**Hand-over after the customer visit: wafer stage controller**

The customer builds wafer inspection tools. They need a mains-powered controller box for the three stepper motors of the wafer stage, 500 a year.

**Use**
- Motors: two-phase, up to 3 A peak a phase, 24 V nominal. All three may accelerate together for a few seconds.
- For each axis, a gloved operator picks one of ten stored moves, starts it and stops it. The choice must show with the power off. Start and stop controls at least 25 mm apart, centre to centre.
- A host can command moves over RS-232.
- Stop must act even if its own lead breaks. The tool's interlock loop must cut motor power without software.

**Fit**
- Bay: 150 wide, 320 high, 460 mm deep, worked from the front. Mass 7.5 kg at most; one person lifts it in.
- Four steel pads stand 10 mm above the deck. The front two are tapped M5 through, 107 mm apart. The rear two, 390 mm behind, carry 8 mm headed pins 97 mm apart, with 3 mm under the heads. The box is set down 20 mm forward and pushed back.
- No loose fixings in the tool. Screwdrivers there are set to 1.5 N m.
- An M4 bonding strap reaches the front.
- Leads: IEC 60320 C13 for mains, D-sub with 4-40 jack screws for the rest. No kind of lead may fit another kind's port.

**Conditions**
- 115 V 60 Hz, 3 A at most. Earth pin to any bare or touchable metal: 0.1 ohm at most.
- Room 10 to 40 °C. Outer faces at most 15 K above the room. No opening wider than 6 mm.
- Any air drawn in must be filtered, and any filter cleaned from the front with the box in place.
- The tool is wheeled about with the box fitted: 2 g in any direction.
- Circuit boards are exchanged without soldering.

The maker is a normal instrument firm: board assembly, wiring, machining, sheet work and finishing, with outside suppliers for castings, mouldings, forgings, profiles, springs, rubber and catalogue parts.

**Design reasoning**

**What has to fit in 150 mm**

The bay is narrow, tall and deep, so the box stands upright. I start with the power, because it sets the largest piece. Each axis takes about 2 A from the bus, 6 A in all. A rectifier feeding capacitors draws roughly twice that in rms terms, so the winding carries 12 A. At 18 V that is 216 VA, and a 250 VA transformer covers it. The bus is nominally 18 × 1.41 − 1.5 = 24 V. Mains current is 250 / 115 = 2.2 A, behind a slow 3.15 A fuse.

A switching supply would be lighter, but it limits its current just when all axes accelerate. I estimate 258 VA for those seconds, which a toroid rides through. It weighs 2.4 kg, and the mass limit allows it.

The toroid is 102 mm across. An axis board with its heat sink takes 41 mm, counting the wall that it stands on. Side by side they need 143 mm, and even a case filling the bay has only 147 mm inside, with no lane for mains wire. So they go one behind the other: fan 25 mm deep, transformer from 60 to 162 mm behind the panel, axis boards from 175 to 335 mm. The end panels then stand 358 mm apart, and the case is 129 mm wide.

The boards could lie flat in a stack, but changing the lowest would mean lifting out those above. I stand all four on one wall, facing right, with the supply board above the transformer. Taking off the right cover reaches every board, and each lead to a board ends in a plug.

**A wall, a floor and a case round them**

The chassis is one piece of 2 mm 5052-H32, a floor and a left wall. A second wall would block the boards. The single wall would sway, so a flange ties it to the rear panel and a tab ties it to the top plate. It is laser cut and bent at a radius of one thickness. It stays bare, so its earth studs seat on metal.

For the case I weigh a folded shell against extruded top and bottom plates. The shell needs flanges and pressed nuts wherever a panel is screwed on. One 6063-T6 profile carries a rail for the covers and open screw ports for the end panels, and serves top and bottom: 1,000 lengths a year, 358 m, enough for a die. Panels and covers are flat laser-cut 5052, powder coated, 2.5 mm at the front and 1.5 mm elsewhere. Short pieces of sawn steel angle, tapped M3, tie the covers to the panels between the plates.

**Holding down without loose screws**

The end panels screw to the ends of the profile, so the bottom plate cannot run on to reach the pads. A separate tray does: 2.5 mm 5052, anodised, 415 mm long, which fits the 3 mm under the pin heads. Its rear slots are 9 mm wide for the 8 mm pins. A 19 mm front lip holds the M4 bonding nut. Six rubber feet are 10 mm high, like the pads.

Loose M5 screws would drop into the tool, so two captive thumbscrews stay in ferrules flared into the tray. Lifted, the tip is 6.5 mm above the pad and the tray slides freely. The operator pushes it down 6.5 mm, then turns it in 9 mm, eleven turns, and the whole 5 mm thread lies in the pad. The spring rate is 70,000 × 0.5⁴ / (8 × 8³ × 4) = 0.27 N/mm, so the push stays under 5 N.

At 2 g the 6.5 kg box pulls with 128 N. Finger-tight at 0.5 N m, each screw clamps with 0.5 / (0.2 × 0.005) = 500 N. Two give 150 N of friction at 0.15 forwards, where the slots are open: not enough to rely on, as the head's wide seat eats torque. For moving the tool I ask for the screwdriver, which triples it. At 1.5 N m the clamp is 1,500 N and the 4 mm neck sees about 240 MPa, tension and twist together. That would stretch annealed 304, so the screws are aged 17-4PH. Sideways, with the mass taken 142 mm above the pads, a little over half height, a front corner lifts with 128 × 142 / 107 / 2 = 85 N. At the rear, where the pins are 97 mm apart, it is 94 N, and there the tray bends most, at about 95 MPa.

**Air**

I estimate 55 W of heat inside. A sealed case has about 0.31 m² of face besides its underside; at 8 W/m²K it would run 22 K above the room, over the limit. So a 92 mm fan draws air in at the front. At an estimated 8 litres a second the air warms by 55 / (0.008 × 1.15 × 1,005) = 6 K. It passes the transformer, runs along the fins and leaves by 36 slots, each 3.5 mm wide.

The foam filter sits in an ABS V0 guard, moulded because pocket, ribs and screw seats then come in one shot. The guard squeezes the foam's rim from 4 to 3 mm, so air cannot pass round it. Guard and fan are screwed to opposite ends of the same four posts, so the guard comes off and the fan stays.

Four loose guard screws could drop into the tool at every cleaning, so these are captive too: bought M3 screws with a 2.3 mm neck. Each is turned through a web tapped M3 in the guard, and then hangs in it by the neck. Backed out of its post, the 4 mm thread lies in a 4.5 mm recess behind the web. In a guard 5 mm thick that leaves 0.5 mm for the web, one turn of thread, so a boss adds 1.5 mm and makes it four turns. Only someone who pulls at a loose screw and goes on turning can wind it out. Such screws cost more than plain ones. They have hex sockets, because without the guard fingers reach the fan.

**Front and rear faces**

A display would go blank with the power, so each axis gets a bought ten-position pushwheel switch. Below it are a start button, normally open, and a stop button, normally closed, so a broken stop lead reads as a stop. The columns stand 38.5 mm apart, start and stop 29 mm. The interlock is to act on the bridges through its own line to each axis board.

At the rear, motors use 15-way sockets and the interlock a 15-way plug; limits use 9-way plugs and the host a 9-way socket. Shell size or gender keeps the four kinds apart. Transformer, fan, switches, inlet, connectors and standard fasteners are bought.

**Order of assembly**

Fasteners are pressed into the chassis, the transformer is bolted down and the bottom plate nutted on. Boards and rectifier follow, then the rear panel and the front panel, each fitted out on the bench. The mains loom is clipped low on the right, away from the low-voltage looms on the wall. Then come top plate, tray with feet, covers, foam and guard.

**Check against the brief**

- Size: met for the bare box: 132.3 of 150 mm over the cover screws, 284 of 320 high, 417 of 460 deep over the lip nut. At most 67 mm is left behind the rear panel, so the room for plugs and bent leads has to be worked out before release.
- Mass: met, 6.5 of 7.5 kg.
- Pads, pins and bonding strap: met, with screws 107 mm apart, slots 97 mm apart and an M4 nut in the lip. No loose fixings: met at the hold-down and the filter, where every screw is captive; missed at the strap, whose M4 screw is loose and must be made captive on the lip or the strap.
- Mains current: met by calculation in use, 2.2 of 3 A. The inrush at switch-on is to be tested, but a toroid's is many times that: either a soft start is added, which the model lacks, or the customer must exempt those few cycles.
- Motor current: driver chips are rated 4.5 A; joint acceleration to be tested.
- Ten moves, visible unpowered: met. The selector's keys are only 2.6 × 5 mm, so use with gloves is to be tested. Button spacing: met, 29 mm at the closest.
- RS-232, broken stop lead and interlock: provided for in the wiring, to be tested once the boards' circuits are drawn; the model shows no parts on them but the driver chips and heat sinks.
- Connectors: met between kinds. An X motor lead still fits the Y port, so X, Y and Z labels for the motor and limits leads and their ports must be packed with each box; the parts list has none yet.
- Earth resistance: to be tested. Panels and covers have their own leads; plates earth through studs, the tray through its spacers.
- Face temperature over the room range: to be tested.
- Openings: met, about 4.4 mm in the guard and 3.5 mm at the rear, against 6 mm.
- Filter cleaned from the front: met, with the power off and four screws turned by a plain hex key. The tool's own screwdrivers: missed here, as 1.5 N m would crush the plastic seats or break the necks, at 1.5 / (0.2 × 0.003) = 2,500 N or 600 MPa. The guard needs stouter screws on metal seats, unless the customer agrees to the key.
- Worked from the front: missed, as leads are plugged in, and the fuse is changed, from behind. The front has no room for nine ports, so before release I must settle with the customer whether the tool's leads can have enough slack to do both with the box drawn out in front of the bay, and where that slack then lies. The model has nothing for this yet.
- 2 g: hold-down calculated; the whole box to be tested.
- Boards without soldering: met.
- 500 a year: the processes suit it.

Some weak spots remain. The thumbscrew heads stand 7 mm from the panel, the right one close to the power switch, so a screwdriver is easier than fingers. The tray must come off to reach the two lower front panel screws, though the chassis stays on its studs. Stop leaves the holding current on, so it is no emergency stop; I must ask the customer whether the interlock loop covers that.

design.py (build123d, millimetres) builds the pieces and their assembly, and ends with product, the parts list, where each made piece names the folder of its shop programs. Its other words: bodies: what moves as one, the first standing still; joins: how the copies of a body hold; joints: a tree, each at 0 in the pose drawn; stops: copies that meet at the end of a range; springs: their two ends; order: each copy with the way it comes from, and how far; show: about six seconds of the product at work; stands: false if it is held, hung or bolted down; mounted: what a wall, door or bench holds; part_of: the larger machine; yearly: how many are made in a year; spec: the ratings, loads, sizes and flows of such a product; harnesses: wires and cables with their ends, holds and runs, cut to length. Part 1 of 2:

FILE: design.py
"""Three-axis stepper controller for a wafer stage, on its mounting tray."""
from build123d import *


M3_CLEAR, M4_CLEAR = 3.4, 4.5
M3_LOOSE, M4_LOOSE = 3.9, 5  # take up sawn lengths and bends
CLINCH_HOLE = {3: 4.2, 4: 5.4}

# Tray and feet; y = 0 is the back of the front panel
TRAY_W, TRAY_T, TRAY_FRONT, TRAY_REAR = 132, 2.5, -31, 384
LIP_H, LIP_CHAMFER, LIP_NUT_X, LIP_NUT_H = 19, 11, -46.5, 11
FORK_X, FORK_W, FORK_DEPTH, FORK_FLARE, TRAY_CHAMFER = 48.5, 9, 17, 6.5, 2
FOOT_D, FOOT_H, FOOT_WEB, SPACER_T = 22, 10, 4, 2
FEET = [(x, 177 + 132 * k) for k in (-1, 0, 1) for x in (-38, 38)]
SLEEVE_D, SLEEVE_L, SLEEVE_FLANGE = 7, 3.5, 0.8  # carries the screw's force past the rubber
TRAY_TOP = FOOT_H + TRAY_T

# Captive thumbscrews: pushed down 6.5, then screwed in 9, with the whole thread inside a pad as high as the feet
THUMBS = [(x, -17) for x in (-53.5, 53.5)]
HEAD_D, HEAD_H, CROWN_H, CROWN_D, SLOT_W, SLOT_DEPTH = 14.3, 6.5, 1, 8, 1.5, 2
KNURLS, KNURL_DEPTH = 48, 0.25
NECK_D, NECK_L, THREAD_D, THREAD_PITCH, THREAD_L, EDGE = 4, 21.5, 5, 0.8, 5, 0.5
FERRULE_D, FERRULE_H, FERRULE_BORE, SEAT_D, FLARE_D = 12, 15, 9, 10.7, 12.7
WEB_Z, WEB_T, WEB_HOLE, RETAINER_T = 9.5, 1, 5.1, 0.5
HEAD_Z = WEB_Z - RETAINER_T + NECK_L
THUMB_TRAVEL = HEAD_Z - FERRULE_H
SPRING_D, SPRING_WIRE, SPRING_FREE, SPRING_COILS = 8.5, 0.5, 22, 4  # the thinnest wire that coils at this diameter
SPRING_L = HEAD_Z - WEB_Z - WEB_T

# Case; heights on it are measured from its underside
CASE_Z = TRAY_TOP + SPACER_T
CASE_W, CASE_L, CASE_H = 129, 358, 268
PLATE_T, RAIL_T, RAIL_H = 3, 4, 13.5
PORT_X, PORT_H, PORT_CORE, PORT_TAP = 57.5, 3, 3.3, 12
COVER_T, COVER_GAP, REAR_T = 1.5, 0.5, 1.5
INNER_X = CASE_W / 2 - COVER_T
CORNERS = [(x, h) for h in (PORT_H, CASE_H - PORT_H) for x in (-PORT_X, PORT_X)]
RAIL_SCREW_Y, RAIL_SCREW_H = (100, CASE_L - 100), 8.5
FRONT_ANGLE_LEG, REAR_ANGLE_LEG, ANGLE_T, ANGLE_W = 12, 10, 3, 12  # angle stock
FRONT_ANGLE_H, FRONT_ANGLE_Y = (CASE_H / 2 - 63, CASE_H / 2 + 63), 9
REAR_ANGLE_H, REAR_ANGLE_Y = 139.5, 5.5
COVER_SCREWS = ([(y, h) for y in RAIL_SCREW_Y for h in (RAIL_SCREW_H, CASE_H - RAIL_SCREW_H)]
                + [(FRONT_ANGLE_Y, h) for h in FRONT_ANGLE_H] + [(CASE_L - REAR_ANGLE_Y, REAR_ANGLE_H)])

# Front panel
PANEL_W, PANEL_H, PANEL_T = 132, 271, 2.5
PANEL_SCREWS = [(s * (INNER_X - FRONT_ANGLE_Y), h) for h in FRONT_ANGLE_H for s in (-1, 1)]
COLUMNS = [38.5 * k for k in (-1, 0, 1)]
SELECTOR_H, SELECTOR_CUT, KEY_X, KEY_TRAVEL = 250, (30.5, 19), 11.3, 2.5
SELECTOR_DEPTH, WHEEL_R, WHEEL_Z, DIGITS = 30, 12.3, -10.9, 10
START_H, STOP_H, BUSH_D, BUSH_H, BUTTON_TRAVEL = 180.5, 151.5, 8, 3.5, 1.5
ROCKER_AT, ROCKER_CUT, ROCKER_SWING = (40, 20), (13.5, 28), 26
FAN_AT, FAN_SIZE, FAN_T, FAN_PITCH, FAN_BORE, FAN_HUB = (-4.5, 86.5), 92, 25, 82.5, 88, 34
FAN_POST_L = 14  # clinched in the panel; the guard is screwed to one end and the fan to the other

# Fan guard and filter
GUARD_SIZE, GUARD_WALL, POCKET_DEPTH = 91, 2, 3
FILTER_T, FILTER_CHAMFER, FILTER_R, INTAKE_D = 4, 11, 2, 80  # the foam is squeezed a quarter all round the intake
FILTER_SIZE = GUARD_SIZE - 2 * GUARD_WALL - 0.5
GUARD_T = GUARD_WALL + POCKET_DEPTH
# Captive guard screws: turned through a tapped web; backed out, the thread lies in a recess behind it
GUARD_SCREW_L, GUARD_NECK_D, GUARD_NECK_L = 10, 2.3, 6
GUARD_BOSS_D, GUARD_BOSS_H, RECESS_D, RECESS_DEPTH = 6.8, 1.5, 5, GUARD_SCREW_L - GUARD_NECK_L + 0.5
GUARD_SEAT = GUARD_T + GUARD_BOSS_H
RIB_FIRST, RIB_PITCH, RIB_W, RIB_CENTRE, RIBS, SPOKE_W, HUB_D = 9, 6.4, 2, 28, 5, 2.4, 8

# Chassis, heights from its underside
CHASSIS_T, CHASSIS_X, CHASSIS_FRONT, CHASSIS_REAR, CHASSIS_H = 2, 52, 35, 342, 256
FLANGE_FROM, FLANGE_W, FLANGE_NUTS = 170, 20, [(-39, 185), (-39, 240)]
FLOOR_STUDS = [(x, y) for y in (47, 232) for x in (-22, 22)]  # clinched in the bottom plate; they hold the chassis and earth the plate
STUD_FLANGE, TAB_W, TAB_L = 0.8, 22, 100
TAB_H, TAB_STUDS = CASE_H - 2 * PLATE_T - STUD_FLANGE, [(-38, 55), (-38, 115)]  # under the top plate; they stay the wall and earth the plate
TOROID_AT, TOROID_D, TOROID_H, POTTING_H, PAD_D, PAD_T = (3, 111), 102, 64, 60, 95, 1.5
BOLT_HEAD, BOLT_ROOM, BOLT_NECK, BOLT_HOLE, CLAMP_T = 16, 18, 6.4, 6.7, 2  # DIN 603 M6, ISO 7094 M6
RECTIFIER_AT, RECTIFIER_H = (22, 205), 11
EARTH_AT, SCREEN_AT, BOND_AT, ZERO_AT = (2, 292), (0, 45), (20, 260), (0, 248)  # the inlet's earth and 0 V have a stud each
STUDS = [RECTIFIER_AT, EARTH_AT, SCREEN_AT, BOND_AT, ZERO_AT]
WALL_STUD_AT, COVER_STUD_AT = (185, 50), (235, 70)  # the wall's stud points at the left cover
STANDOFF_L, LUG_T, LOCK_T, EARTH_NUT_H = 10, 0.8, 0.5, 3.2
# Clips on posts hold the mains loom straight between transformer and cover, above the cover's rail
CLIPS, CLIP_POST_L, CLIP_REACH, CLIP_BORE, CLIP_T = [(45.5, y) for y in (252, 152, 70)], 14, 12.5, 6, 1.2
FLOOR_HOLES = [(FEET + CLIPS, CLINCH_HOLE[3]), (FLOOR_STUDS, M4_LOOSE), (STUDS, 4)]

# Boards, with their sockets placed from the middle
BOARD_T, BOARD_HOLE, BOARD_MARGIN, POWER_PITCH = 1.6, 3.2, 5, 5.08
AXIS_SIZE, AXIS_AT = (160, 74), [(255, 211 - 78 * k) for k in range(3)]
AXIS_PORTS = {"bus": (-72, 15), "select": (-72, -6), "start": (-62, -21), "stop": (-72, -21),
              "motor": (72, 12), "limits": (72, -16)}
SUPPLY_SIZE, SUPPLY_AT = (110, 100), (108, 150)
SUPPLY_PORTS = {"dc": (-46, -25), "fan": (-46, 8), "serial": (32, 43), "interlock": (29, 33)}
SUPPLY_OUTLETS = [(47, 26 - 26 * k) for k in range(3)]
SINK_AT, SINK_L, SINK_WALL, SINK_SCREW_X, SINK_TAP = (16, 15), 80, 6, (-35, 35), 8
FINS, FIN_L, FIN_T, FIN_PITCH, FIN_FIRST = 5, 14, 1.5, 6.5, 2.75
CHIP_SCREW_X, CHIP_SCREW_H, CHIP_T, PIN_HOLE = (-12.85, 12.85), 12.5, 4.5, 0.9
CHIP_PINS = [(k - 12, -4.4 if k % 2 else -8.4) for k in range(25)]  # HZIP25, 1 mm pitch

# Rear panel
REAR_SCREWS = [(s * (INNER_X - REAR_ANGLE_Y), REAR_ANGLE_H) for s in (-1, 1)] + [(x, h + PLATE_T) for x, h in FLANGE_NUTS]
MOTOR_PORTS = [(-10, h - 3) for _, h in AXIS_AT]
LIMIT_PORTS = [(30, h) for _, h in MOTOR_PORTS]
SERIAL_PORT, INTERLOCK_PORT = (-25, 24), (30, 189)
# Each duty has its own shell size or gender, so that no lead fits a wrong port
D_PORTS = {9: [SERIAL_PORT, *LIMIT_PORTS], 15: [INTERLOCK_PORT, *MOTOR_PORTS]}
JACK_PITCH, JACK_D = {9: 25, 15: 33.3}, 2.85  # D-sub shells E and A, IEC 60807-3, 4-40 UNC
D_CONTACTS = {ways: [(2.77 * (k - ways // 2) / 2, -1.42 if k % 2 else 1.42) for k in range(ways)] for ways in D_PORTS}
INLET_AT, INLET_CUT, INLET_PITCH, INLET_FLANGE = (25, 24), (28, 31), 36, 3  # IEC 60320 C14 with fuse
VENT_L, VENT_W, VENT_PITCH, VENT_COUNT = 36, 3.5, (40, 7), (2, 6)
VENT_FIELDS = [(10, h + 27) for _, h in AXIS_AT]

# Terminals of the bought units
TAB_T, TAB_LONG = 0.8, 8  # quick-connect tabs 4.8 and 6.3 wide, IEC 61210
INLET_DEPTH, INLET_TABS = 42, {"L": (-7, 0), "N": (7, 0), "PE": (0, 9)}
ROCKER_DEPTH, ROCKER_TABS = 18, {"1": (3.5, -5), "2": (-3.5, -5), "1a": (3.5, 5), "2a": (-3.5, 5)}
RECTIFIER_TAB_L, RECTIFIER_TABS = 10, {"AC1": (10, 10), "AC2": (-10, -10), "plus": (10, -10), "minus": (-10, 10)}
BUTTON_DEPTH, BUTTON_LUG_L, BUTTON_LUGS = 18, 5, {"1": (-2, 0), "2": (2, 0)}
CODE_BOARD_L, SELECTOR_PADS = 8, {name: (4 * k, 0) for k, name in enumerate("C1248", -2)}
CUP_DEPTH = 9

# Tie points, each with the angle at which its loom crosses it
TIE_SLOT, TIE_BAR = (6, 3), 4  # in the chassis wall, a tie goes round the bar between two slots
LANE_Y, EDGE_H = 169, CHASSIS_H - 3.5  # the looms pass before and above the axis boards
TRUNK_H, DC_H = 238, 86  # and above and below the supply board
WALL_TIES = {"wall front": (70, TRUNK_H, 0), "wall middle": (145, TRUNK_H, 0),
             **{f"lane {axis}": (LANE_Y, h + 4, 90) for axis, (_, h) in zip("XYZ", AXIS_AT)},
             "host": (96, 220, 25), **{f"edge {n}": (y, EDGE_H, 0) for n, y in enumerate((LANE_Y, 222, 313), 1)},
             "corner": (343, 196.5, 90), "dc rear": (112, DC_H, 0), "dc front": (80, DC_H, 0), "fan tie": (44, 146, 90)}
MOUNT_SIZE, MOUNT_H = 19, 4.5  # the panels take adhesive mounts, which leave their faces plain
FRONT_MOUNTS = {f"panel {axis}": (32 * k - 26, 218, 0) for k, axis in enumerate("XYZ")}
REAR_MOUNTS = {"interlock tie": (-10, 190, 0), "serial upper": (-42, 125, 90), "serial lower": (-42, 62, 90)}

ON = (Align.CENTER, Align.CENTER, Align.MIN)
UNDER = (Align.CENTER, Align.CENTER, Align.MAX)
UPRIGHT = (Align.CENTER, Align.MIN)
LEFT, RIGHT, FORE, AFT, BELOW, ABOVE = [-1, 0, 0], [1, 0, 0], [0, -1, 0], [0, 1, 0], [0, 0, -1], [0, 0, 1]


def fan_holes():
    return GridLocations(FAN_PITCH, FAN_PITCH, 2, 2)


def board_holes(size):
    return [(i * (size[0] / 2 - BOARD_MARGIN), j * (size[1] / 2 - BOARD_MARGIN)) for i in (-1, 1) for j in (-1, 1)]


POSTS = [(y + u, h + v) for (y, h), size in [*[(at, AXIS_SIZE) for at in AXIS_AT], (SUPPLY_AT, SUPPLY_SIZE)]
         for u, v in board_holes(size)]
TIE_SLOTS = [Pos(y, h) * Rot(0, 0, angle) * Pos(0, side * (TIE_BAR + TIE_SLOT[1]) / 2)
             for y, h, angle in WALL_TIES.values() for side in (-1, 1)]


def bent_section(a, b, t):
    """Sheet bent square at a radius of one thickness, with outside legs a and b."""
    with BuildSketch() as section:
        Polygon((0, 0), (a, 0), (a, t), (t, t), (t, b), (0, b), align=None)
        fillet(section.vertices().sort_by_distance((t, t))[0], t)
        fillet(section.vertices().sort_by_distance((0, 0))[0], 2 * t)
    return section.sketch


# ---- Made pieces

def make_front_panel():
    with BuildPart() as panel:
        with BuildSketch():
            with Locations((0, CASE_H / 2)):
                Rectangle(PANEL_W, PANEL_H)
            with Locations(FAN_AT):  # spokes that back the filter and the guard's ribs
                Circle(INTAKE_D / 2, mode=Mode.SUBTRACT)
                Circle(FAN_HUB / 2)
                for angle in range(0, 180, 45):
                    Rectangle(FAN_SIZE, 3, rotation=angle)
                with fan_holes():
                    Circle(CLINCH_HOLE[3] / 2, mode=Mode.SUBTRACT)
            with Locations(CORNERS):
                Circle(M4_CLEAR / 2, mode=Mode.SUBTRACT)
            with Locations(PANEL_SCREWS):
                Circle(M3_CLEAR / 2, mode=Mode.SUBTRACT)
            with Locations([(x, SELECTOR_H) for x in COLUMNS]):
                Rectangle(*SELECTOR_CUT, mode=Mode.SUBTRACT)
            with Locations([(x, h) for x in COLUMNS for h in (START_H, STOP_H)]):
                Circle(BUSH_D / 2 + 0.2, mode=Mode.SUBTRACT)
            with Locations(ROCKER_AT):
                Rectangle(*ROCKER_CUT, mode=Mode.SUBTRACT)
        extrude(amount=PANEL_T)
    return panel.part


def d_shape(width, height, radius):
    with BuildSketch() as shape:
        Trapezoid(width, height, 80, rotation=180)
        fillet(shape.vertices(), radius)
    return shape.sketch


def make_rear_panel():
    cut_outs = {ways: d_shape(pitch - 4.2, 11.4, 2.5) for ways, pitch in JACK_PITCH.items()}
    with BuildPart() as panel:
        with BuildSketch():
            with Locations((0, CASE_H / 2)):
                Rectangle(2 * (INNER_X - COVER_GAP), CASE_H + REAR_T)
            with Locations(CORNERS):
                Circle(M4_CLEAR / 2, mode=Mode.SUBTRACT)
            with Locations(REAR_SCREWS):
                Circle(M3_LOOSE / 2, mode=Mode.SUBTRACT)
            with Locations(VENT_FIELDS), GridLocations(*VENT_PITCH, *VENT_COUNT):
                SlotOverall(VENT_L, VENT_W, mode=Mode.SUBTRACT)
            for ways, ports in D_PORTS.items():
                with Locations(ports):
                    add(cut_outs[ways], mode=Mode.SUBTRACT)
                    with GridLocations(JACK_PITCH[ways], 0, 2, 1):
                        Circle(3.2 / 2, mode=Mode.SUBTRACT)
            with Locations(INLET_AT):
                RectangleRounded(*INLET_CUT, 1, mode=Mode.SUBTRACT)
                with GridLocations(INLET_PITCH, 0, 2, 1):
                    Circle(M3_CLEAR / 2, mode=Mode.SUBTRACT)
        extrude(amount=REAR_T)
    return panel.part


def make_side_cover():
    with BuildPart() as cover:
        with BuildSketch():
            with Locations((COVER_GAP, CASE_H / 2)):
                Rectangle(CASE_L + REAR_T - COVER_GAP, CASE_H - 2 * (PLATE_T + COVER_GAP), align=(Align.MIN, Align.CENTER))
            with Locations(COVER_SCREWS):
                Circle(M3_LOOSE / 2, mode=Mode.SUBTRACT)
        extrude(amount=COVER_T)
    return cover.part


def plate_section():
    """Profile of top and bottom: a rail for each cover and an open screw port beside it"""
    with BuildSketch() as section:
        boss_x, boss_h, rail_x = PORT_X - 4, PORT_H + 3, INNER_X - RAIL_T
        Polygon((0, 0), (CASE_W / 2, 0), (CASE_W / 2, PLATE_T), (INNER_X, PLATE_T), (INNER_X, RAIL_H), (rail_x, RAIL_H),
                (rail_x, boss_h), (boss_x, boss_h), (boss_x, PLATE_T), (0, PLATE_T), align=None)
        fillet([v for v in section.vertices() if v.X > 0], 0.4)
        with Locations((PORT_X, PORT_H)):
            Circle(PORT_CORE / 2, mode=Mode.SUBTRACT)
            Rectangle(1.6, boss_h, align=UPRIGHT, mode=Mode.SUBTRACT)
        mirror(about=Plane.YZ)
    return section.sketch


def make_top_plate():
    section = plate_section()
    with BuildPart() as plate:
        with BuildSketch(Plane.XZ):
            add(section)
        extrude(amount=-CASE_L)
        with Locations(Plane.XZ, Plane.XZ.offset(-CASE_L)), Locations((-PORT_X, PORT_H), (PORT_X, PORT_H)):
            Hole(4 / 2, PORT_TAP)
        with Locations(Plane.YZ), Locations([(y, RAIL_SCREW_H) for y in RAIL_SCREW_Y]):
            Hole(3 / 2)
    return plate.part


def make_bottom_plate():
    blank = make_top_plate()
    with BuildPart() as plate:
        add(blank)
        with Locations(FEET):  # wide, so that the chassis can slide up to the rear panel
            Hole(M4_CLEAR / 2)
        with Locations(FLOOR_STUDS):
            Hole(4 / 2)
        with Locations(TOROID_AT):  # room for the bolt's head
            Hole(BOLT_ROOM / 2)
    return plate.part


def make_angle(leg, screw):
    """Ties a cover to an end panel; both legs are tapped M3 alike, so it fits either way round"""
    with BuildPart() as angle:
        with BuildSketch():
            Rectangle(leg, ANGLE_T, align=Align.MIN)
            Rectangle(ANGLE_T, leg, align=Align.MIN)
        extrude(amount=ANGLE_W / 2, both=True)
        with Locations(Plane.XZ, Plane.YZ), Locations((screw, 0)):
            Hole(3 / 2)
    return angle.part


def make_front_angle():
    return make_angle(FRONT_ANGLE_LEG, FRONT_ANGLE_Y)


def make_rear_angle():
    return make_angle(REAR_ANGLE_LEG, REAR_ANGLE_Y)


def make_chassis():
    main = bent_section(2 * CHASSIS_X, CHASSIS_H, CHASSIS_T)
    flange = bent_section(FLANGE_W, CASE_L - CHASSIS_REAR, CHASSIS_T)
    top_tab = bent_section(TAB_W, TAB_H - CHASSIS_H, CHASSIS_T)
    with BuildPart() as chassis:
        with BuildSketch(Plane((-CHASSIS_X, CHASSIS_REAR, 0), (1, 0, 0), (0, -1, 0))):
            add(main)
        extrude(amount=CHASSIS_REAR - CHASSIS_FRONT)
        with BuildSketch(Plane((-CHASSIS_X, CASE_L, CHASSIS_H), (1, 0, 0), (0, 0, -1))):
            add(flange)
        extrude(amount=CHASSIS_H - FLANGE_FROM)
        with BuildSketch(Plane((-CHASSIS_X, CHASSIS_FRONT, TAB_H), (1, 0, 0), (0, 1, 0))):
            add(top_tab)
        extrude(amount=TAB_L)
        for face, holes in ((Plane.YZ, POSTS), (Plane.XZ, FLANGE_NUTS)):
            with Locations(face), Locations(holes):
                Hole(CLINCH_HOLE[3] / 2)
        with Locations((0, 0, TAB_H)), Locations(TAB_STUDS):
            Hole(M4_LOOSE / 2, CHASSIS_T)
        with BuildSketch(Plane.YZ.offset(-CHASSIS_X)):
            with Locations(TIE_SLOTS):
                SlotOverall(*TIE_SLOT)
            with Locations(WALL_STUD_AT):
                Circle(4 / 2)
        extrude(amount=CHASSIS_T, mode=Mode.SUBTRACT)
        with BuildSketch():
            for holes, d in FLOOR_HOLES:
                with Locations(holes):
                    Circle(d / 2)
            with Locations(TOROID_AT):  # keeps the bolt from turning
                Rectangle(BOLT_HOLE, BOLT_HOLE)
        extrude(amount=CHASSIS_T, mode=Mode.SUBTRACT)
    return chassis.part


def make_tray():
    section = bent_section(TRAY_REAR - TRAY_FRONT, LIP_H, TRAY_T)
    with BuildPart() as tray:
        with BuildSketch(Plane.YZ), Locations((TRAY_FRONT, 0)):
            add(section)
        extrude(amount=TRAY_W / 2, both=True)
        chamfer(tray.edges().filter_by(Axis.Y).group_by(Axis.Z)[-1], LIP_CHAMFER)
        with BuildSketch(), Locations((-FORK_X, TRAY_REAR), (FORK_X, TRAY_REAR)):
            SlotOverall(2 * FORK_DEPTH, FORK_W, rotation=90)
        extrude(amount=TRAY_T, mode=Mode.SUBTRACT)
        corners = tray.edges().filter_by(Axis.Z).group_by(Axis.Y)[-1].sort_by(Axis.X)
        chamfer(corners[1:-1], FORK_FLARE)
        corners = tray.edges().filter_by(Axis.Z).group_by(Axis.Y)[-1].sort_by(Axis.X)
        chamfer([corners[0], corners[-1]], TRAY_CHAMFER)
        with Locations(FEET):
            Hole(CLINCH_HOLE[4] / 2)
        with Locations(THUMBS), Locations(Rot(180, 0, 0)):
            CounterSinkHole(SEAT_D / 2, FLARE_D / 2, counter_sink_angle=90)
        with Locations(Plane.XZ * Pos(LIP_NUT_X, LIP_NUT_H)):
            Hole(CLINCH_HOLE[4] / 2)
    return tray.part


def make_ferrule(flared=True):
    flare = (FLARE_D - SEAT_D) / 2
    shank, bore = SEAT_D / 2, FERRULE_BORE / 2  # a straight knurl on the shank keys it in the tray
    if flared:
        rim = [(bore, flare - TRAY_T), (bore + flare, -TRAY_T), (shank + flare, -TRAY_T), (shank, flare - TRAY_T)]
    else:
        rim = [(bore, -TRAY_T - 0.1), (shank, -TRAY_T - 0.1)]
    with BuildPart() as ferrule:
        with BuildSketch(Plane.XZ):
            Polygon(*rim, (shank, 0), (FERRULE_D / 2, 0), (FERRULE_D / 2, FERRULE_H - EDGE), (FERRULE_D / 2 - EDGE, FERRULE_H),
                    (bore, FERRULE_H), (bore, WEB_Z + WEB_T), (WEB_HOLE / 2, WEB_Z + WEB_T), (WEB_HOLE / 2, WEB_Z), (bore, WEB_Z),
                    align=None)
        revolve(axis=Axis.Z)
    return ferrule.part


def make_thumbscrew():
    with BuildPart() as screw:
        Cylinder(HEAD_D / 2, HEAD_H - CROWN_H, align=ON)
        with Locations((0, 0, HEAD_H)):
            Cone(HEAD_D / 2, CROWN_D / 2, CROWN_H, align=UNDER)
            Box(2 * HEAD_D, SLOT_W, SLOT_DEPTH, align=UNDER, mode=Mode.SUBTRACT)
        with BuildSketch(), PolarLocations(HEAD_D / 2, KNURLS):
            RegularPolygon(KNURL_DEPTH, 4)
        extrude(amount=HEAD_H, mode=Mode.SUBTRACT)
        Cylinder(NECK_D / 2, NECK_L, align=UNDER)
        with Locations((0, 0, -NECK_L)):
            Cylinder(THREAD_D / 2, THREAD_L, align=UNDER)  # M5, into a pad on the tool's deck
        chamfer(screw.edges().sort_by(Axis.Z)[0], EDGE)
    return screw.part


def make_spring():
    return ring(SPRING_D, SPRING_D - 2 * SPRING_WIRE, SPRING_L)


def filter_pocket():
    size = GUARD_SIZE - 2 * GUARD_WALL
    with BuildPart() as pocket:
        with BuildSketch() as outline:
            Rectangle(size, size)
            with GridLocations(size, size, 2, 2):  # screw bosses
                Rectangle(11.5, 11.5, mode=Mode.SUBTRACT)
            fillet(outline.vertices(), 2.5)
        extrude(amount=POCKET_DEPTH)
        draft(pocket.faces().sort_by(Axis.Z)[1:-1], Plane.XY, 1)
        fillet(pocket.edges().group_by(Axis.Z)[-1], 0.5)
    return pocket.part


def make_filter():
    with BuildPart() as foam:
        with BuildSketch() as outline:
            Rectangle(FILTER_SIZE, FILTER_SIZE)
            chamfer(outline.vertices(), FILTER_CHAMFER)
            fillet(outline.vertices(), FILTER_R)
        extrude(amount=FILTER_T)
    return foam.part


def guard_slots():
    with BuildSketch() as quarter:  # curved slots between two diagonal spokes
        with Locations((0, -RIB_CENTRE)):
            for k in range(RIBS, -1, -1):
                rib = RIB_CENTRE + RIB_FIRST + k * RIB_PITCH
                if k < RIBS:
                    Circle(rib + RIB_W / 2, mode=Mode.SUBTRACT)
                Circle(rib - RIB_W / 2)
        with Locations(Rot(0, 0, 45) * Pos(SPOKE_W / 2, SPOKE_W / 2)):
            Rectangle(GUARD_SIZE, GUARD_SIZE, align=Align.MIN, mode=Mode.INTERSECT)
        Circle(HUB_D / 2, mode=Mode.SUBTRACT)
        fillet(quarter.vertices().group_by(Axis.Y)[-1], 3)
    with BuildPart() as slots:
        for face in quarter.faces():
            with BuildPart(mode=Mode.PRIVATE) as slot:
                extrude(face, GUARD_WALL, dir=(0, 0, 1))
                draft(slot.faces().sort_by(Axis.Z)[1:-1], Plane.XY, 2)
            with Locations((0, 0, POCKET_DEPTH)), PolarLocations(0, 4):
                add(slot.part)
    return slots.part


def make_fan_guard():
    pocket, slots = filter_pocket(), guard_slots()
    with BuildPart() as guard:
        with BuildSketch():
            RectangleRounded(GUARD_SIZE, GUARD_SIZE, 4)
        extrude(amount=GUARD_T, taper=1)
        fillet(guard.edges().group_by(Axis.Z)[-1], 0.6)
        add(pocket, mode=Mode.SUBTRACT)
        add(slots, mode=Mode.SUBTRACT)
        with Locations((0, 0, GUARD_T)), fan_holes():  # bosses under the screw heads
            Cone(GUARD_BOSS_D / 2, GUARD_BOSS_D / 2 - 0.03, GUARD_BOSS_H, align=ON)
        with fan_holes():
            Cone(RECESS_D / 2, RECESS_D / 2 - 0.1, RECESS_DEPTH, align=ON, mode=Mode.SUBTRACT)
            Hole(3 / 2)  # tapped M3
    return guard.part


def sink_section():
    with BuildSketch() as section:
        Rectangle(SINK_WALL, FIN_FIRST + (FINS - 1) * FIN_PITCH + FIN_T / 2, align=Align.MIN)
        with Locations([(SINK_WALL, FIN_FIRST + k * FIN_PITCH) for k in range(FINS)]):
            Rectangle(FIN_L, FIN_T, align=(Align.MIN, Align.CENTER))
        fillet(section.vertices(), 0.6)
    return section.sketch


def make_heat_sink():
    section = sink_section()
    with BuildPart() as sink:
        with BuildSketch(Plane.YZ):
            add(section)
        extrude(amount=SINK_L / 2, both=True)
        with Locations(Plane.XZ), Locations([(x, CHIP_SCREW_H) for x in CHIP_SCREW_X]):
            Hole(3 / 2)
        with Locations([(x, SINK_WALL / 2) for x in SINK_SCREW_X]):
            Hole(3 / 2, SINK_TAP)
    return sink.part


SINK_SCREWS = [(SINK_AT[0] + x, SINK_AT[1] + SINK_WALL / 2) for x in SINK_SCREW_X]


def make_axis_board():  # indexer and microstepping chopper of one axis
    with BuildPart() as board:
        Box(*AXIS_SIZE, BOARD_T, align=ON)
        with Locations(board_holes(AXIS_SIZE) + SINK_SCREWS):
            Hole(BOARD_HOLE / 2)
        with Locations(SINK_AT), Locations(CHIP_PINS):
            Hole(PIN_HOLE / 2)
    return board.part


def make_supply_board():  # reservoir, outlet fuses and RS-232 port
    with BuildPart() as board:
        Box(*SUPPLY_SIZE, BOARD_T, align=ON)
        with Locations(board_holes(SUPPLY_SIZE)):
            Hole(BOARD_HOLE / 2)
    return board.part


# ---- Bought parts; on panel parts z = 0 is the panel's outer face

def ring(outside, bore, height):
    with BuildPart() as part:
        Cylinder(outside / 2, height, align=ON)
        Hole(bore / 2)
    return part.part


HEADS = {("cap", 3): (5.5, 3, 2.5), ("cap", 4): (7, 4, 3), ("cap", 6): (10, 6, 5),  # diameter, height, key
         ("button", 3): (5.7, 1.65, 2)}


def make_screw(kind, d, length):
    head, height, key = HEADS[kind, d]
    with BuildPart() as screw:
        Cylinder(d / 2, length, align=UNDER)
        Cylinder(head / 2, height, align=ON)
        fillet(screw.edges().sort_by(Axis.Z)[-1], height * (0.85 if kind == "button" else 0.1))
        with BuildSketch(Plane.XY.offset(height)):
            RegularPolygon(key / 2, 6, major_radius=False)
        extrude(amount=-0.6 * key, mode=Mode.SUBTRACT)
    return screw.part


def make_captive_screw():
    blank, waist = make_screw("cap", 3, GUARD_SCREW_L), ring(4, GUARD_NECK_D, GUARD_NECK_L)
    with BuildPart() as screw:
        add(blank)
        with Locations((0, 0, -GUARD_NECK_L)):
            add(waist, mode=Mode.SUBTRACT)
    return screw.part


def make_nut(d, flats, height):
    with BuildPart() as nut:
        with BuildSketch():
            RegularPolygon(flats / 2, 6, major_radius=False)
        extrude(amount=height)
        Hole(d / 2)
    return nut.part


def make_lock_nut(d, flats, height):
    hexagon = make_nut(d, flats, 0.8 * d)
    with BuildPart() as nut:
        add(hexagon)
        Cylinder(flats / 2 - 0.2, height, align=ON)
        Hole(d / 2)
    return nut.part


def make_clinch_nut(d, outside, height, bore=None):
    with BuildPart() as nut:
        Cylinder(outside / 2, height, align=ON)
        Cylinder(CLINCH_HOLE[d] / 2, 0.9, align=UNDER)
        Hole((bore or d) / 2)
    return nut.part


def make_foot():
    with BuildPart() as foot:
        Cone(FOOT_D / 2 - 2, FOOT_D / 2, FOOT_H, align=ON)
        fillet(foot.edges().sort_by(Axis.Z)[0], 1)
        Torus(7, 0.3, mode=Mode.SUBTRACT)
        Hole(10 / 2, FOOT_H - FOOT_WEB)
        Hole((SLEEVE_D - 0.2) / 2)  # grips its sleeve
    return foot.part


def make_foot_sleeve():
    with BuildPart() as sleeve:
        Cylinder(SLEEVE_D / 2, SLEEVE_L, align=ON)
        Cylinder(9.5 / 2, SLEEVE_FLANGE, align=UNDER)
        Hole(3.2 / 2)
    return sleeve.part


def snap_body(cut, depth, barb_w):
    """A switch's case behind the panel, with a sprung barb above and below"""
    w, h = cut[0] - 0.3, cut[1] - 0.3
    with BuildPart() as body:
        Box(w, h, depth, align=UNDER)
        with BuildSketch(Plane.YZ):
            Polygon((h / 2 + 0.6, -PANEL_T), (-h / 2 - 0.6, -PANEL_T), (-h / 2, -PANEL_T - 6), (h / 2, -PANEL_T - 6), align=None)
        extrude(amount=barb_w / 2, both=True)
        with GridLocations(0, h - 2.6, 1, 2):
            Box(w, 1, 12, align=UNDER, mode=Mode.SUBTRACT)
    return body.part


def make_selector():
    body = snap_body(SELECTOR_CUT, SELECTOR_DEPTH, 12)
    with BuildPart() as selector:
        Box(32.5, 21.5, 2, align=ON)
        chamfer(selector.edges().group_by(Axis.Z)[-1], 0.4)
        add(body)
        with Locations((0, 0, 2)):
            Box(9, 6, 1.2, align=UNDER, mode=Mode.SUBTRACT)  # digit window
            with GridLocations(0, 10, 1, 2):  # seams of the end caps
                Box(33, 0.2, 0.2, align=UNDER, mode=Mode.SUBTRACT)
            with GridLocations(2 * KEY_X, 0, 2, 1):
                Box(2.8, 5.2, 3 + KEY_TRAVEL, align=UNDER, mode=Mode.SUBTRACT)
        with Locations(Plane.XZ * Pos(0, WHEEL_Z)):
            Cylinder(WHEEL_R + 0.1, 6, mode=Mode.SUBTRACT)
        with Locations((0, 0, -SELECTOR_DEPTH)):  # coded board with the five terminals
            Box(20, 1, CODE_BOARD_L, align=UNDER)
    return selector.part


def make_number_wheel():
    with BuildPart() as wheel:
        with BuildSketch(Plane.XZ):
            RegularPolygon(WHEEL_R, DIGITS)
        extrude(amount=5.9 / 2, both=True)
    return wheel.part


def make_selector_key():
    with BuildPart() as key:
        with Locations((0, 0, -1)):
            Box(2.6, 5, 8, align=ON)
        fillet(key.edges().group_by(Axis.Z)[-1], 0.5)
    return key.part


def make_button():
    with BuildPart() as button:
        Cylinder(10 / 2, 2, align=ON)
        Cylinder(7 / 2, BUSH_H, align=ON)
        Cylinder(BUSH_D / 2, BUTTON_DEPTH, align=UNDER)
        with Locations((0, 0, BUSH_H)):
            Hole(3.1 / 2, 6)
        with Locations((0, 0, -BUTTON_DEPTH)), Locations(*BUTTON_LUGS.values()):
            Box(0.6, 2.5, BUTTON_LUG_L, align=UNDER)
    return button.part


def make_button_cap():
    rim = BUSH_H + BUTTON_TRAVEL
    with BuildPart() as cap:
        with Locations((0, 0, rim)):
            Cylinder(10.4 / 2, 7, align=ON)
            Cylinder(3 / 2, 6, align=UNDER)
        fillet(cap.edges().sort_by(Axis.Z)[-1], 0.7)
        with Locations(Pos(0, 0, rim + 18.2) * Rot(90, 0, 0)):  # finger dish
            Sphere(12, mode=Mode.SUBTRACT)
    return cap.part


def make_power_switch():
    body = snap_body(ROCKER_CUT, ROCKER_DEPTH, 8)
    with BuildPart() as switch:
        Box(17, 31, 2, align=ON)
        chamfer(switch.edges().group_by(Axis.Z)[-1], 1)
        add(body)
        Box(10.6, 21, 14, mode=Mode.SUBTRACT)
        with Locations((0, 0, -ROCKER_DEPTH)), Locations(*ROCKER_TABS.values()):
            Box(TAB_T, 4.8, TAB_LONG, align=UNDER)
    return switch.part


def make_rocker():
    with BuildPart() as rocker:
        with BuildSketch(Plane.YZ):
            Circle(10.3)
            crest = Vector(0, 3) + Vector(14, 0).rotate(Axis.Z, ROCKER_SWING)
            Polygon((-11, -1), (crest.X, -1), (crest.X, crest.Y), (0, 3), (-11, 3), align=None, mode=Mode.INTERSECT)
        extrude(amount=10.4 / 2, both=True)
    return rocker.part


def make_fan():
    with BuildPart() as fan:
        with BuildSketch():
            RectangleRounded(FAN_SIZE, FAN_SIZE, 5)
            Circle(FAN_BORE / 2, mode=Mode.SUBTRACT)
            with fan_holes():
                Circle(4.5 / 2, mode=Mode.SUBTRACT)
        extrude(amount=FAN_T)
        Cylinder(FAN_HUB / 2, 3, align=ON)
        for angle in (0, 90):
            Box(FAN_SIZE, 4, 3, rotation=(0, 0, angle), align=ON)
        Cylinder(8 / 2, 15, align=ON)
    return fan.part


def make_impeller():
    with BuildPart() as impeller:
        with Locations((0, 0, 13)), PolarLocations(28.5, 7):
            Box(27, 20, 1.2, rotation=(45, 0, 0))
        with Locations((0, 0, 4)):
            Cylinder(FAN_HUB / 2, 18, align=ON)
        Hole(8.1 / 2, 15)
    return impeller.part


def make_transformer():  # its centre is filled with resin
    with BuildPart() as toroid:
        Cylinder(TOROID_D / 2, TOROID_H, align=ON)
        Hole(32 / 2)
        fillet(toroid.edges().filter_by(GeomType.CIRCLE), 8)
        Cylinder(60 / 2, POTTING_H, align=ON)
        Hole(10 / 2, 3)
        Hole(6.6 / 2)
    return toroid.part


def make_coach_bolt():
    with BuildPart() as bolt:
        Cylinder(BOLT_HEAD / 2, 3.5, align=UNDER)
        fillet(bolt.edges().sort_by(Axis.Z)[0], 3)
        Box(BOLT_NECK, BOLT_NECK, 4, align=ON)
        Cylinder(6 / 2, 80, align=ON)
    return bolt.part


def make_rectifier():
    with BuildPart() as rectifier:
        Box(28.6, 28.6, RECTIFIER_H, align=ON)
        Hole(5 / 2)
        with Locations((0, 0, RECTIFIER_H)), Locations(*RECTIFIER_TABS.values()):
            Box(TAB_T, 6.3, RECTIFIER_TAB_L, align=ON)
    return rectifier.part


def make_weld_stud():
    with BuildPart() as stud:
        Cylinder(8 / 2, STUD_FLANGE, align=ON)
        Cylinder(4 / 2, 8, align=ON)
    return stud.part


def make_cable_clip():
    with BuildPart() as clip:
        with BuildSketch(Plane.XZ):
            with Locations((-4, 0)):
                Rectangle(4 + CLIP_REACH, 2 * CLIP_T, align=Align.MIN)
            with Locations((CLIP_REACH, CLIP_BORE / 2 + CLIP_T)):
                Circle(CLIP_BORE / 2 + CLIP_T)
                Circle(CLIP_BORE / 2, mode=Mode.SUBTRACT)
        extrude(amount=9.5 / 2, both=True)
        Hole(M3_CLEAR / 2)
    return clip.part


def make_tie_mount():
    with BuildPart() as mount:
        Box(MOUNT_SIZE, MOUNT_SIZE, 2, align=ON)
        fillet(mount.edges().filter_by(Axis.Z), 2)
        Box(8, 5, MOUNT_H, align=ON)
        with Locations((0, 0, 2)):  # the tie's way under the bridge
            Box(4, 5, 1.5, align=ON, mode=Mode.SUBTRACT)
    return mount.part


def make_inlet():
    with BuildPart() as inlet:
        with BuildSketch():
            RectangleRounded(44, 34, 4)
            with GridLocations(INLET_PITCH, 0, 2, 1):
                Circle(M3_CLEAR / 2, mode=Mode.SUBTRACT)
        extrude(amount=INLET_FLANGE)
        with BuildSketch():
            RectangleRounded(INLET_CUT[0] - 0.5, INLET_CUT[1] - 0.5, 2)
        extrude(amount=-INLET_DEPTH)
        with BuildSketch(Plane.XY.offset(INLET_FLANGE)) as mouth:
            with Locations((0, 5)):
                Rectangle(24.5, 16.5)
            chamfer(mouth.vertices().group_by(Axis.Y)[-1], 4.5)
        extrude(amount=-17, mode=Mode.SUBTRACT)
        with Locations((-7, 3, 0), (7, 3, 0), (0, 7, 0)):  # pins
            Box(2, 4, INLET_DEPTH, align=UNDER)
        with Locations((0, 0, -INLET_DEPTH)), Locations(*INLET_TABS.values()):
            Box(TAB_T, 6.3, TAB_LONG, align=UNDER)
        with Locations((0, -10, INLET_FLANGE)):  # fuse drawer
            Box(24, 8, 1, align=ON)
    return inlet.part


def make_d_sub(ways, male):  # mounted from inside, with threaded bushes
    pitch = JACK_PITCH[ways]
    shell = d_shape(pitch - 6.1, 9.2, 2.9) if male else d_shape(pitch - 7.7, 7.9, 2.5)
    mouth, back = d_shape(pitch - 7.1, 8.4, 2.5), d_shape(pitch - 5, 10.5, 2)
    with BuildPart() as plug:
        Box(pitch + 5.8, 12.5, 1, align=UNDER)
        extrude(shell, 6)
        extrude(back, -5)
        if male:
            extrude(mouth, 6, mode=Mode.SUBTRACT)
        with Locations(D_CONTACTS[ways]):
            Cylinder(0.5, 6, align=ON, mode=Mode.ADD if male else Mode.SUBTRACT)
            Cylinder(0.8, CUP_DEPTH, align=UNDER)
        with GridLocations(pitch, 0, 2, 1):
            Cylinder(5 / 2, 4.5, align=UNDER)
            Hole(JACK_D / 2)
    return plug.part


def make_jack_screw():
    with BuildPart() as screw:
        with BuildSketch():
            RegularPolygon(4.75 / 2, 6, major_radius=False, rotation=30)
        extrude(amount=4.8)
        Cylinder(JACK_D / 2, 6.4, align=UNDER)
        with Locations((0, 0, 4.8)):
            Hole(JACK_D / 2, 3.8)
    return screw.part


def make_driver_chip():  # its metal back is y = 0
    back, seat = (Align.CENTER, Align.MAX, Align.MIN), 3.5
    with BuildPart() as chip:
        with Locations((0, 0, seat)):
            Box(29.3, CHIP_T, 15.7, align=back)
        for x, y in CHIP_PINS:
            with Locations((x, 0, seat)):
                Box(0.5, 0.2 - y, 0.4, align=back)
            with Locations((x, y, seat)):
                Box(0.5, 0.4, seat + 3, align=UNDER)
        with BuildSketch(Plane.XZ), Locations([(x + 2 * side, CHIP_SCREW_H) for x, side in zip(CHIP_SCREW_X, (-1, 1))]):
            SlotCenterToCenter(4, M3_CLEAR)
        extrude(amount=CHIP_T, mode=Mode.SUBTRACT)
    return chip.part


# ---- Places; on each, z points out of the face

def front(x, h, out=0):
    return Pos(x, -PANEL_T - out, CASE_Z + h) * Rot(90, 0, 0)


def rear(x, h, out=0):
    return Pos(x, CASE_L + REAR_T + out, CASE_Z + h) * Rot(90, 180, 0)


def floor(x, y, out=0):
    return Pos(x, y, CASE_Z + PLATE_T + CHASSIS_T + out)


def wall(y, h, out=0):
    return Pos(out - CHASSIS_X, y, CASE_Z + PLATE_T + h) * Plane.YZ.location


def either_side(place, pitch):
    return [place * Pos(x, 0) for x in (-pitch / 2, pitch / 2)]


FLIP = Rot(180, 0, 0)
selectors = [front(x, SELECTOR_H) for x in COLUMNS]
keys = [key for place in selectors for key in either_side(place, 2 * KEY_X)]
wheels = [place * Pos(0, 0, WHEEL_Z) for place in selectors]
starts, stops = ([front(x, h) for x in COLUMNS] for h in (START_H, STOP_H))
power, inlet = front(*ROCKER_AT), rear(*INLET_AT)
fan = front(*FAN_AT, -PANEL_T - FAN_T)
fan_corners = [fan * hole for hole in fan_holes()]
thumbs = [Pos(x, y, TRAY_TOP) for x, y in THUMBS]
axes, supply = [wall(y, h, STANDOFF_L) for y, h in AXIS_AT], wall(*SUPPLY_AT, STANDOFF_L)
sinks = [board * Pos(*SINK_AT, BOARD_T) for board in axes]
chip_ears = [p * Pos(x, -CHIP_T, CHIP_SCREW_H) * Rot(90, 0, 0) for p in sinks for x in CHIP_SCREW_X]
motor_ports, limit_ports = ([rear(*at, -REAR_T) for at in ports] for ports in (MOTOR_PORTS, LIMIT_PORTS))
serial_port, interlock_port = rear(*SERIAL_PORT, -REAR_T), rear(*INTERLOCK_PORT, -REAR_T)
jacks = [p for ways, ports in D_PORTS.items() for at in ports for p in either_side(rear(*at), JACK_PITCH[ways])]
toroid, rectifier = floor(*TOROID_AT, PAD_T), floor(*RECTIFIER_AT)
clips = [floor(*at, CLIP_POST_L - CHASSIS_T) for at in CLIPS]
mounts = {name: panel(x, h, -t) * FLIP * Rot(0, 0, angle)
          for panel, t, places in ((front, PANEL_T, FRONT_MOUNTS), (rear, REAR_T, REAR_MOUNTS)) for name, (x, h, angle) in places.items()}
tie_points = {**{name: ("Chassis-1", wall(y, h, CHASSIS_T) * Rot(0, 0, angle)) for name, (y, h, angle) in WALL_TIES.items()},
              **{name: (f"Tie mount-{n}", p * Pos(0, 0, MOUNT_H)) for n, (name, p) in enumerate(mounts.items(), 1)}}
wall_stud = wall(*WALL_STUD_AT, CHASSIS_T) * FLIP
bonds = [front(5, 25, -PANEL_T) * FLIP, rear(54, 80, -REAR_T) * FLIP,
         *[Plane((s * INNER_X, COVER_STUD_AT[0], CASE_Z + COVER_STUD_AT[1]), (0, 0, -1), (-s, 0, 0)).location for s in (-1, 1)]]
# Each earth stud's bare seat, and the ring terminals under its toothed washer and nut
earth_seats = {"Stud-2": (floor(*EARTH_AT), 1), "Stud-3": (floor(*SCREEN_AT), 2), "Stud-4": (floor(*BOND_AT), 2),
               "Stud-5": (floor(*ZERO_AT), 1), "Wall stud-1": (wall_stud * Pos(0, 0, CHASSIS_T), 1),
               **{f"Earth weld stud-{n}": (p * Pos(0, 0, STUD_FLANGE), 1) for n, p in enumerate(bonds, 1)}}
top_studs = [Pos(x, y, CASE_Z + CASE_H - PLATE_T) * FLIP for x, y in TAB_STUDS]
nut_seats = ([p * Pos(0, 0, rings * LUG_T) for p, rings in earth_seats.values()] + [floor(*at) for at in FLOOR_STUDS]
             + [p * Pos(0, 0, STUD_FLANGE + CHASSIS_T) for p in top_studs])

if __name__ == "__main__":
    def each(piece, places):
        return [place * piece for place in places]

    case_screw, board_screw, nut = make_screw("button", 3, 6), make_screw("cap", 3, 8), make_lock_nut(3, 5.5, 4)
    assembly = Compound(children=[
        Pos(0, 0, CASE_Z) * make_bottom_plate(),  # Bottom plate-1
        Pos(0, 0, CASE_Z + CASE_H) * Rot(0, 180, 0) * make_top_plate(),  # Top plate-1
        front(0, 0, -PANEL_T) * make_front_panel(),  # Front panel-1
        Pos(0, CASE_L + REAR_T, CASE_Z) * Rot(90, 0, 0) * make_rear_panel(),  # Rear panel-1
        *each(make_side_cover(), [Pos(x, 0, CASE_Z) * Plane.YZ.location for x in (-CASE_W / 2, INNER_X)]),  # Side cover
        *each(make_front_angle(), [Pos(s * INNER_X, 0, CASE_Z + h) * Rot(0, 90 + 90 * s, 0)
                                   for h in FRONT_ANGLE_H for s in (-1, 1)]),  # Front angle
        *each(make_rear_angle(), [Pos(s * INNER_X, CASE_L, CASE_Z + REAR_ANGLE_H) * Rot(180, 90 + 90 * s, 0)
                                  for s in (-1, 1)]),  # Rear angle
        *each(make_screw("cap", 4, 12), [front(*at) for at in CORNERS]),  # Front corner screw
        *each(make_screw("cap", 4, 10), [rear(*at) for at in CORNERS]),  # Rear corner screw
        *each(case_screw, [front(*at) for at in PANEL_SCREWS]),  # Front screw
        *each(make_screw("button", 3, 5), [rear(*at) for at in REAR_SCREWS]),  # Rear screw
        *each(case_screw, [Pos(s * CASE_W / 2, y, CASE_Z + h) * Rot(0, 90 * s, 0)
                           for s in (-1, 1) for y, h in COVER_SCREWS]),  # Cover screw
        Pos(0, 0, FOOT_H) * make_tray(),  # Tray-1
        Pos(LIP_NUT_X, TRAY_FRONT, FOOT_H + LIP_NUT_H) * Rot(90, 0, 0) * make_clinch_nut(4, 7.9, 2),  # Lip nut-1
        *each(make_ferrule(), thumbs),  # Ferrule
        *each(make_spring(), [p * Pos(0, 0, WEB_Z + WEB_T) for p in thumbs]),  # Spring
        *each(make_thumbscrew(), [p * Pos(0, 0, HEAD_Z) * Rot(0, 0, a) for p, a in zip(thumbs, (45, -45))]),  # Thumbscrew
        *each(ring(8.6, NECK_D + 0.15, RETAINER_T), [p * Pos(0, 0, WEB_Z - RETAINER_T) for p in thumbs]),  # Retainer
        *each(make_clinch_nut(4, 10, SPACER_T, M3_CLEAR), [Pos(x, y, TRAY_TOP) for x, y in FEET]),  # Spacer
        *each(make_foot(), [Pos(x, y) for x, y in FEET]),  # Foot
        *each(make_foot_sleeve(), [Pos(x, y, FOOT_H - SLEEVE_L) for x, y in FEET]),  # Foot sleeve
        *each(make_screw("cap", 3, 16), [Pos(x, y, FOOT_H - SLEEVE_L - SLEEVE_FLANGE) * FLIP for x, y in FEET]),  # Foot screw
        *each(make_selector(), selectors),  # Selector
        *each(make_selector_key(), keys),  # Selector key
        *each(make_number_wheel(), wheels),  # Number wheel
        *each(make_button(), starts),  # Button
        *each(make_button(), stops),  # Stop button
        *each(make_button_cap(), starts),  # Start cap

        *each(make_button_cap(), stops),  # Stop cap
        *each(make_nut(BUSH_D, 13, 4), [p * Pos(0, 0, -PANEL_T) * FLIP for p in starts + stops]),  # Button nut
        power * make_power_switch(),  # Power switch-1
        power * make_rocker(),  # Rocker-1
        front(*FAN_AT) * make_fan_guard(),  # Fan guard-1
        front(*FAN_AT) * make_filter(),  # Filter-1
        fan * make_fan(),  # Fan-1
        fan * make_impeller(),  # Impeller-1
        *each(make_captive_screw(), [p * Pos(0, 0, FAN_T + PANEL_T + GUARD_SEAT) for p in fan_corners]),  # Guard screw
        *each(ring(CLINCH_HOLE[3], 3, FAN_POST_L), [p * Pos(0, 0, FAN_T + PANEL_T) * FLIP for p in fan_corners]),  # Fan post
        *each(ring(7, 3.2, 0.5), [p * FLIP for p in fan_corners]),  # Fan washer
        *each(make_screw("cap", 3, 20), [p * FLIP * Pos(0, 0, 0.5) for p in fan_corners]),  # Fan screw
        floor(0, 0, -CHASSIS_T) * make_chassis(),  # Chassis-1
        *each(make_clinch_nut(3, 6.3, 1.5), [floor(*at) for at in FEET]
              + [rear(x, h + PLATE_T, -REAR_T - CHASSIS_T) * FLIP for x, h in FLANGE_NUTS]),  # Clinch nut
        *each(ring(CLINCH_HOLE[3], 3, STANDOFF_L), [wall(*at) for at in POSTS]),  # Standoff
        floor(*TOROID_AT, -CHASSIS_T) * make_coach_bolt(),  # Transformer screw-1
        floor(*TOROID_AT) * ring(PAD_D, 10, PAD_T),  # Transformer pad-1
        toroid * make_transformer(),  # Transformer-1
        toroid * Pos(0, 0, POTTING_H) * ring(22, 6.6, CLAMP_T),  # Transformer washer-1
        toroid * Pos(0, 0, POTTING_H + CLAMP_T) * make_lock_nut(6, 10, 7),  # Transformer nut-1
        *each(Cylinder(4 / 2, 20, align=ON), [floor(*at, -CHASSIS_T) for at in STUDS]),  # Stud
        *each(Cylinder(4 / 2, 12, align=ON), [Pos(x, y, CASE_Z) for x, y in FLOOR_STUDS]),  # Floor stud
        wall_stud * Cylinder(4 / 2, 10, align=ON),  # Wall stud-1
        rectifier * make_rectifier(),  # Rectifier-1
        floor(*RECTIFIER_AT, RECTIFIER_H) * ring(9, 4.3, 0.8),  # Rectifier washer-1
        floor(*RECTIFIER_AT, RECTIFIER_H + 0.8) * make_lock_nut(4, 7, 5),  # Rectifier nut-1
        *each(make_weld_stud(), bonds + top_studs),  # Earth weld stud
        *each(ring(8, 4.3, LOCK_T), nut_seats),  # Tooth washer
        *each(make_nut(4, 7, EARTH_NUT_H), [p * Pos(0, 0, LOCK_T) for p in nut_seats]),  # Earth nut
        *each(ring(CLINCH_HOLE[3], 3, CLIP_POST_L), [floor(*at, -CHASSIS_T) for at in CLIPS]),  # Clip post
        *each(make_cable_clip(), clips),  # Cable clip
        *each(ring(7, 3.2, 0.5), [p * Pos(0, 0, 2 * CLIP_T) for p in clips]),  # Clip washer
        *each(board_screw, [p * Pos(0, 0, 2 * CLIP_T + 0.5) for p in clips]),  # Clip screw
        *each(make_tie_mount(), mounts.values()),  # Tie mount
        *each(make_axis_board(), axes),  # Axis board
        supply * make_supply_board(),  # Supply board-1
        *each(board_screw, [wall(*at, STANDOFF_L + BOARD_T) for at in POSTS]),  # Board screw
        *each(make_heat_sink(), sinks),  # Heat sink
        *each(board_screw, [p * Pos(x, y) * FLIP for p in axes for x, y in SINK_SCREWS]),  # Sink screw
        *each(make_driver_chip(), sinks),  # Driver chip
        *each(ring(7, 3.2, LOCK_T), chip_ears),  # Chip washer
        *each(make_screw("cap", 3, 10), [p * Pos(0, 0, LOCK_T) for p in chip_ears]),  # Chip screw
        inlet * make_inlet(),  # Mains inlet-1
        *each(make_screw("button", 3, 10), either_side(rear(*INLET_AT, INLET_FLANGE), INLET_PITCH)),  # Inlet screw
        *each(nut, [p * FLIP * Rot(0, 0, 30) for p in either_side(rear(*INLET_AT, -REAR_T), INLET_PITCH)]),  # Inlet nut
        serial_port * make_d_sub(9, male=False),  # D socket-1
        *each(make_d_sub(9, male=True), limit_ports),  # D plug
        *each(make_d_sub(15, male=False), motor_ports),  # Motor socket
        interlock_port * make_d_sub(15, male=True),  # Interlock plug-1
        *each(make_jack_screw(), jacks),  # Jack screw
    ])


# ---- Wiring
# Every soldered joint takes a shrink sleeve, and every tab a fully insulated receptacle

def spot(place, x=0, y=0, z=0):
    return [round(v, 2) for v in (place * Pos(x, y, z)).position]


def heading(place, *way):
    return spot(Rot(*place.orientation), *way)


def terminals(copy, by, place, z, pins, *names):
    """Tabs, lugs or cups of a bought unit, with their tips at z."""
    pins = {name: pins[name] for name in names or pins}
    x, y = (sum(values) / len(pins) for values in zip(*pins.values()))
    return {"on": copy, "by": by, "at": spot(place, x, y, z), "out": heading(place, 0, 0, z / abs(z)),
            "row": heading(place, 1) if by == "solder" else heading(place, 0, 1),
            "pins": {name: spot(place, *at, z) for name, at in pins.items()}}


def cups(copy, place, ways, numbers, male):
    """A D-sub's solder cups, numbered to IEC 60807-3: from outside, pin 1 is top left on a plug and top right on a socket."""
    rows = D_CONTACTS[ways][::2] + D_CONTACTS[ways][1::2]
    pins = {n: (x if male else -x, y) for n, (x, y) in enumerate(rows, 1)}
    return terminals(copy, "solder", place, -CUP_DEPTH, pins, *numbers)


def plug(board, ref, **more):
    return {"board": board, "ref": ref, **more}


def lug(stud, angle, level=0):
    place = earth_seats[stud][0] * Pos(0, 0, level * LUG_T) * Rot(0, 0, angle)
    return {"on": stud, "by": "ring M4", "at": spot(place), "out": heading(place, 1), "row": heading(place, 0, 0, 1)}


def winding(angle, height):
    place = toroid * Rot(0, 0, angle) * Pos(TOROID_D / 2, 0, height)
    return {"on": "Transformer-1", "by": "lead", "at": spot(place), "out": heading(place, 1), "row": heading(place, 0, 1), "pitch": 3}


def ties(d, *names, **more):
    """Cable ties round a bundle d across."""
    return {name: {"tie": copy, "at": spot(place, z=d / 2), "along": heading(place, 1), **more}
            for name, (copy, place) in tie_points.items() if name in names}


def jacket_end(tie, beyond):
    place = tie_points[tie][1]
    return {"by": "strip", "at": spot(place, beyond, 0, SERIAL_D / 2 + 0.5), "along": heading(place, 1)}


def covered(cover, *via):
    return {"via": via, "cover": cover}


def lead(name, after, ends, way, wires, cover=None, holds=None):
    """A harness with two ends; a wire is its net, its pin at each end, its size and colour, and its amps."""
    first, last = ends
    return {"name": name, "after": after, "ends": ends, "holds": holds or {},
            "runs": [covered(cover, first, *way, last) if cover else [first, *way, last]],
            "wires": [[net, f"{first}.{a}", f"{last}.{b}", *rest] for net, a, b, *rest in wires]}


SUPPLY = "Supply board-1"
REAR_ON, FRONT_ON, CLIPPED = "Rear corner screw-1", "Front corner screw-1", "Clip screw-1"  # steps after which wires are laid
MAINS_A, WINDING_A, AXIS_A, PHASE_A, FAN_A, SENSOR_A, LOOP_A, SIGNAL_A = 2.2, 12, 2, 3.5, 0.13, 0.08, 0.03, 0.01
LIVE, NEUTRAL, EARTH = "AWG18 600 V brown", "AWG18 600 V blue", "AWG16 600 V green-yellow"
HEAVY = "AWG14 PTFE"  # bears the 20 A that the mains fuse lets through the secondary
BOND = [("PE", 1, 1, EARTH)]
inlet_tabs = ("Mains inlet-1", "spade 6.3", inlet, -INLET_DEPTH - TAB_LONG, INLET_TABS)
rocker_tabs = ("Power switch-1", "spade 4.8", power, -ROCKER_DEPTH - TAB_LONG, ROCKER_TABS)
bridge_tabs = ("Rectifier-1", "spade 6.3", rectifier, RECTIFIER_H + RECTIFIER_TAB_L, RECTIFIER_TABS)
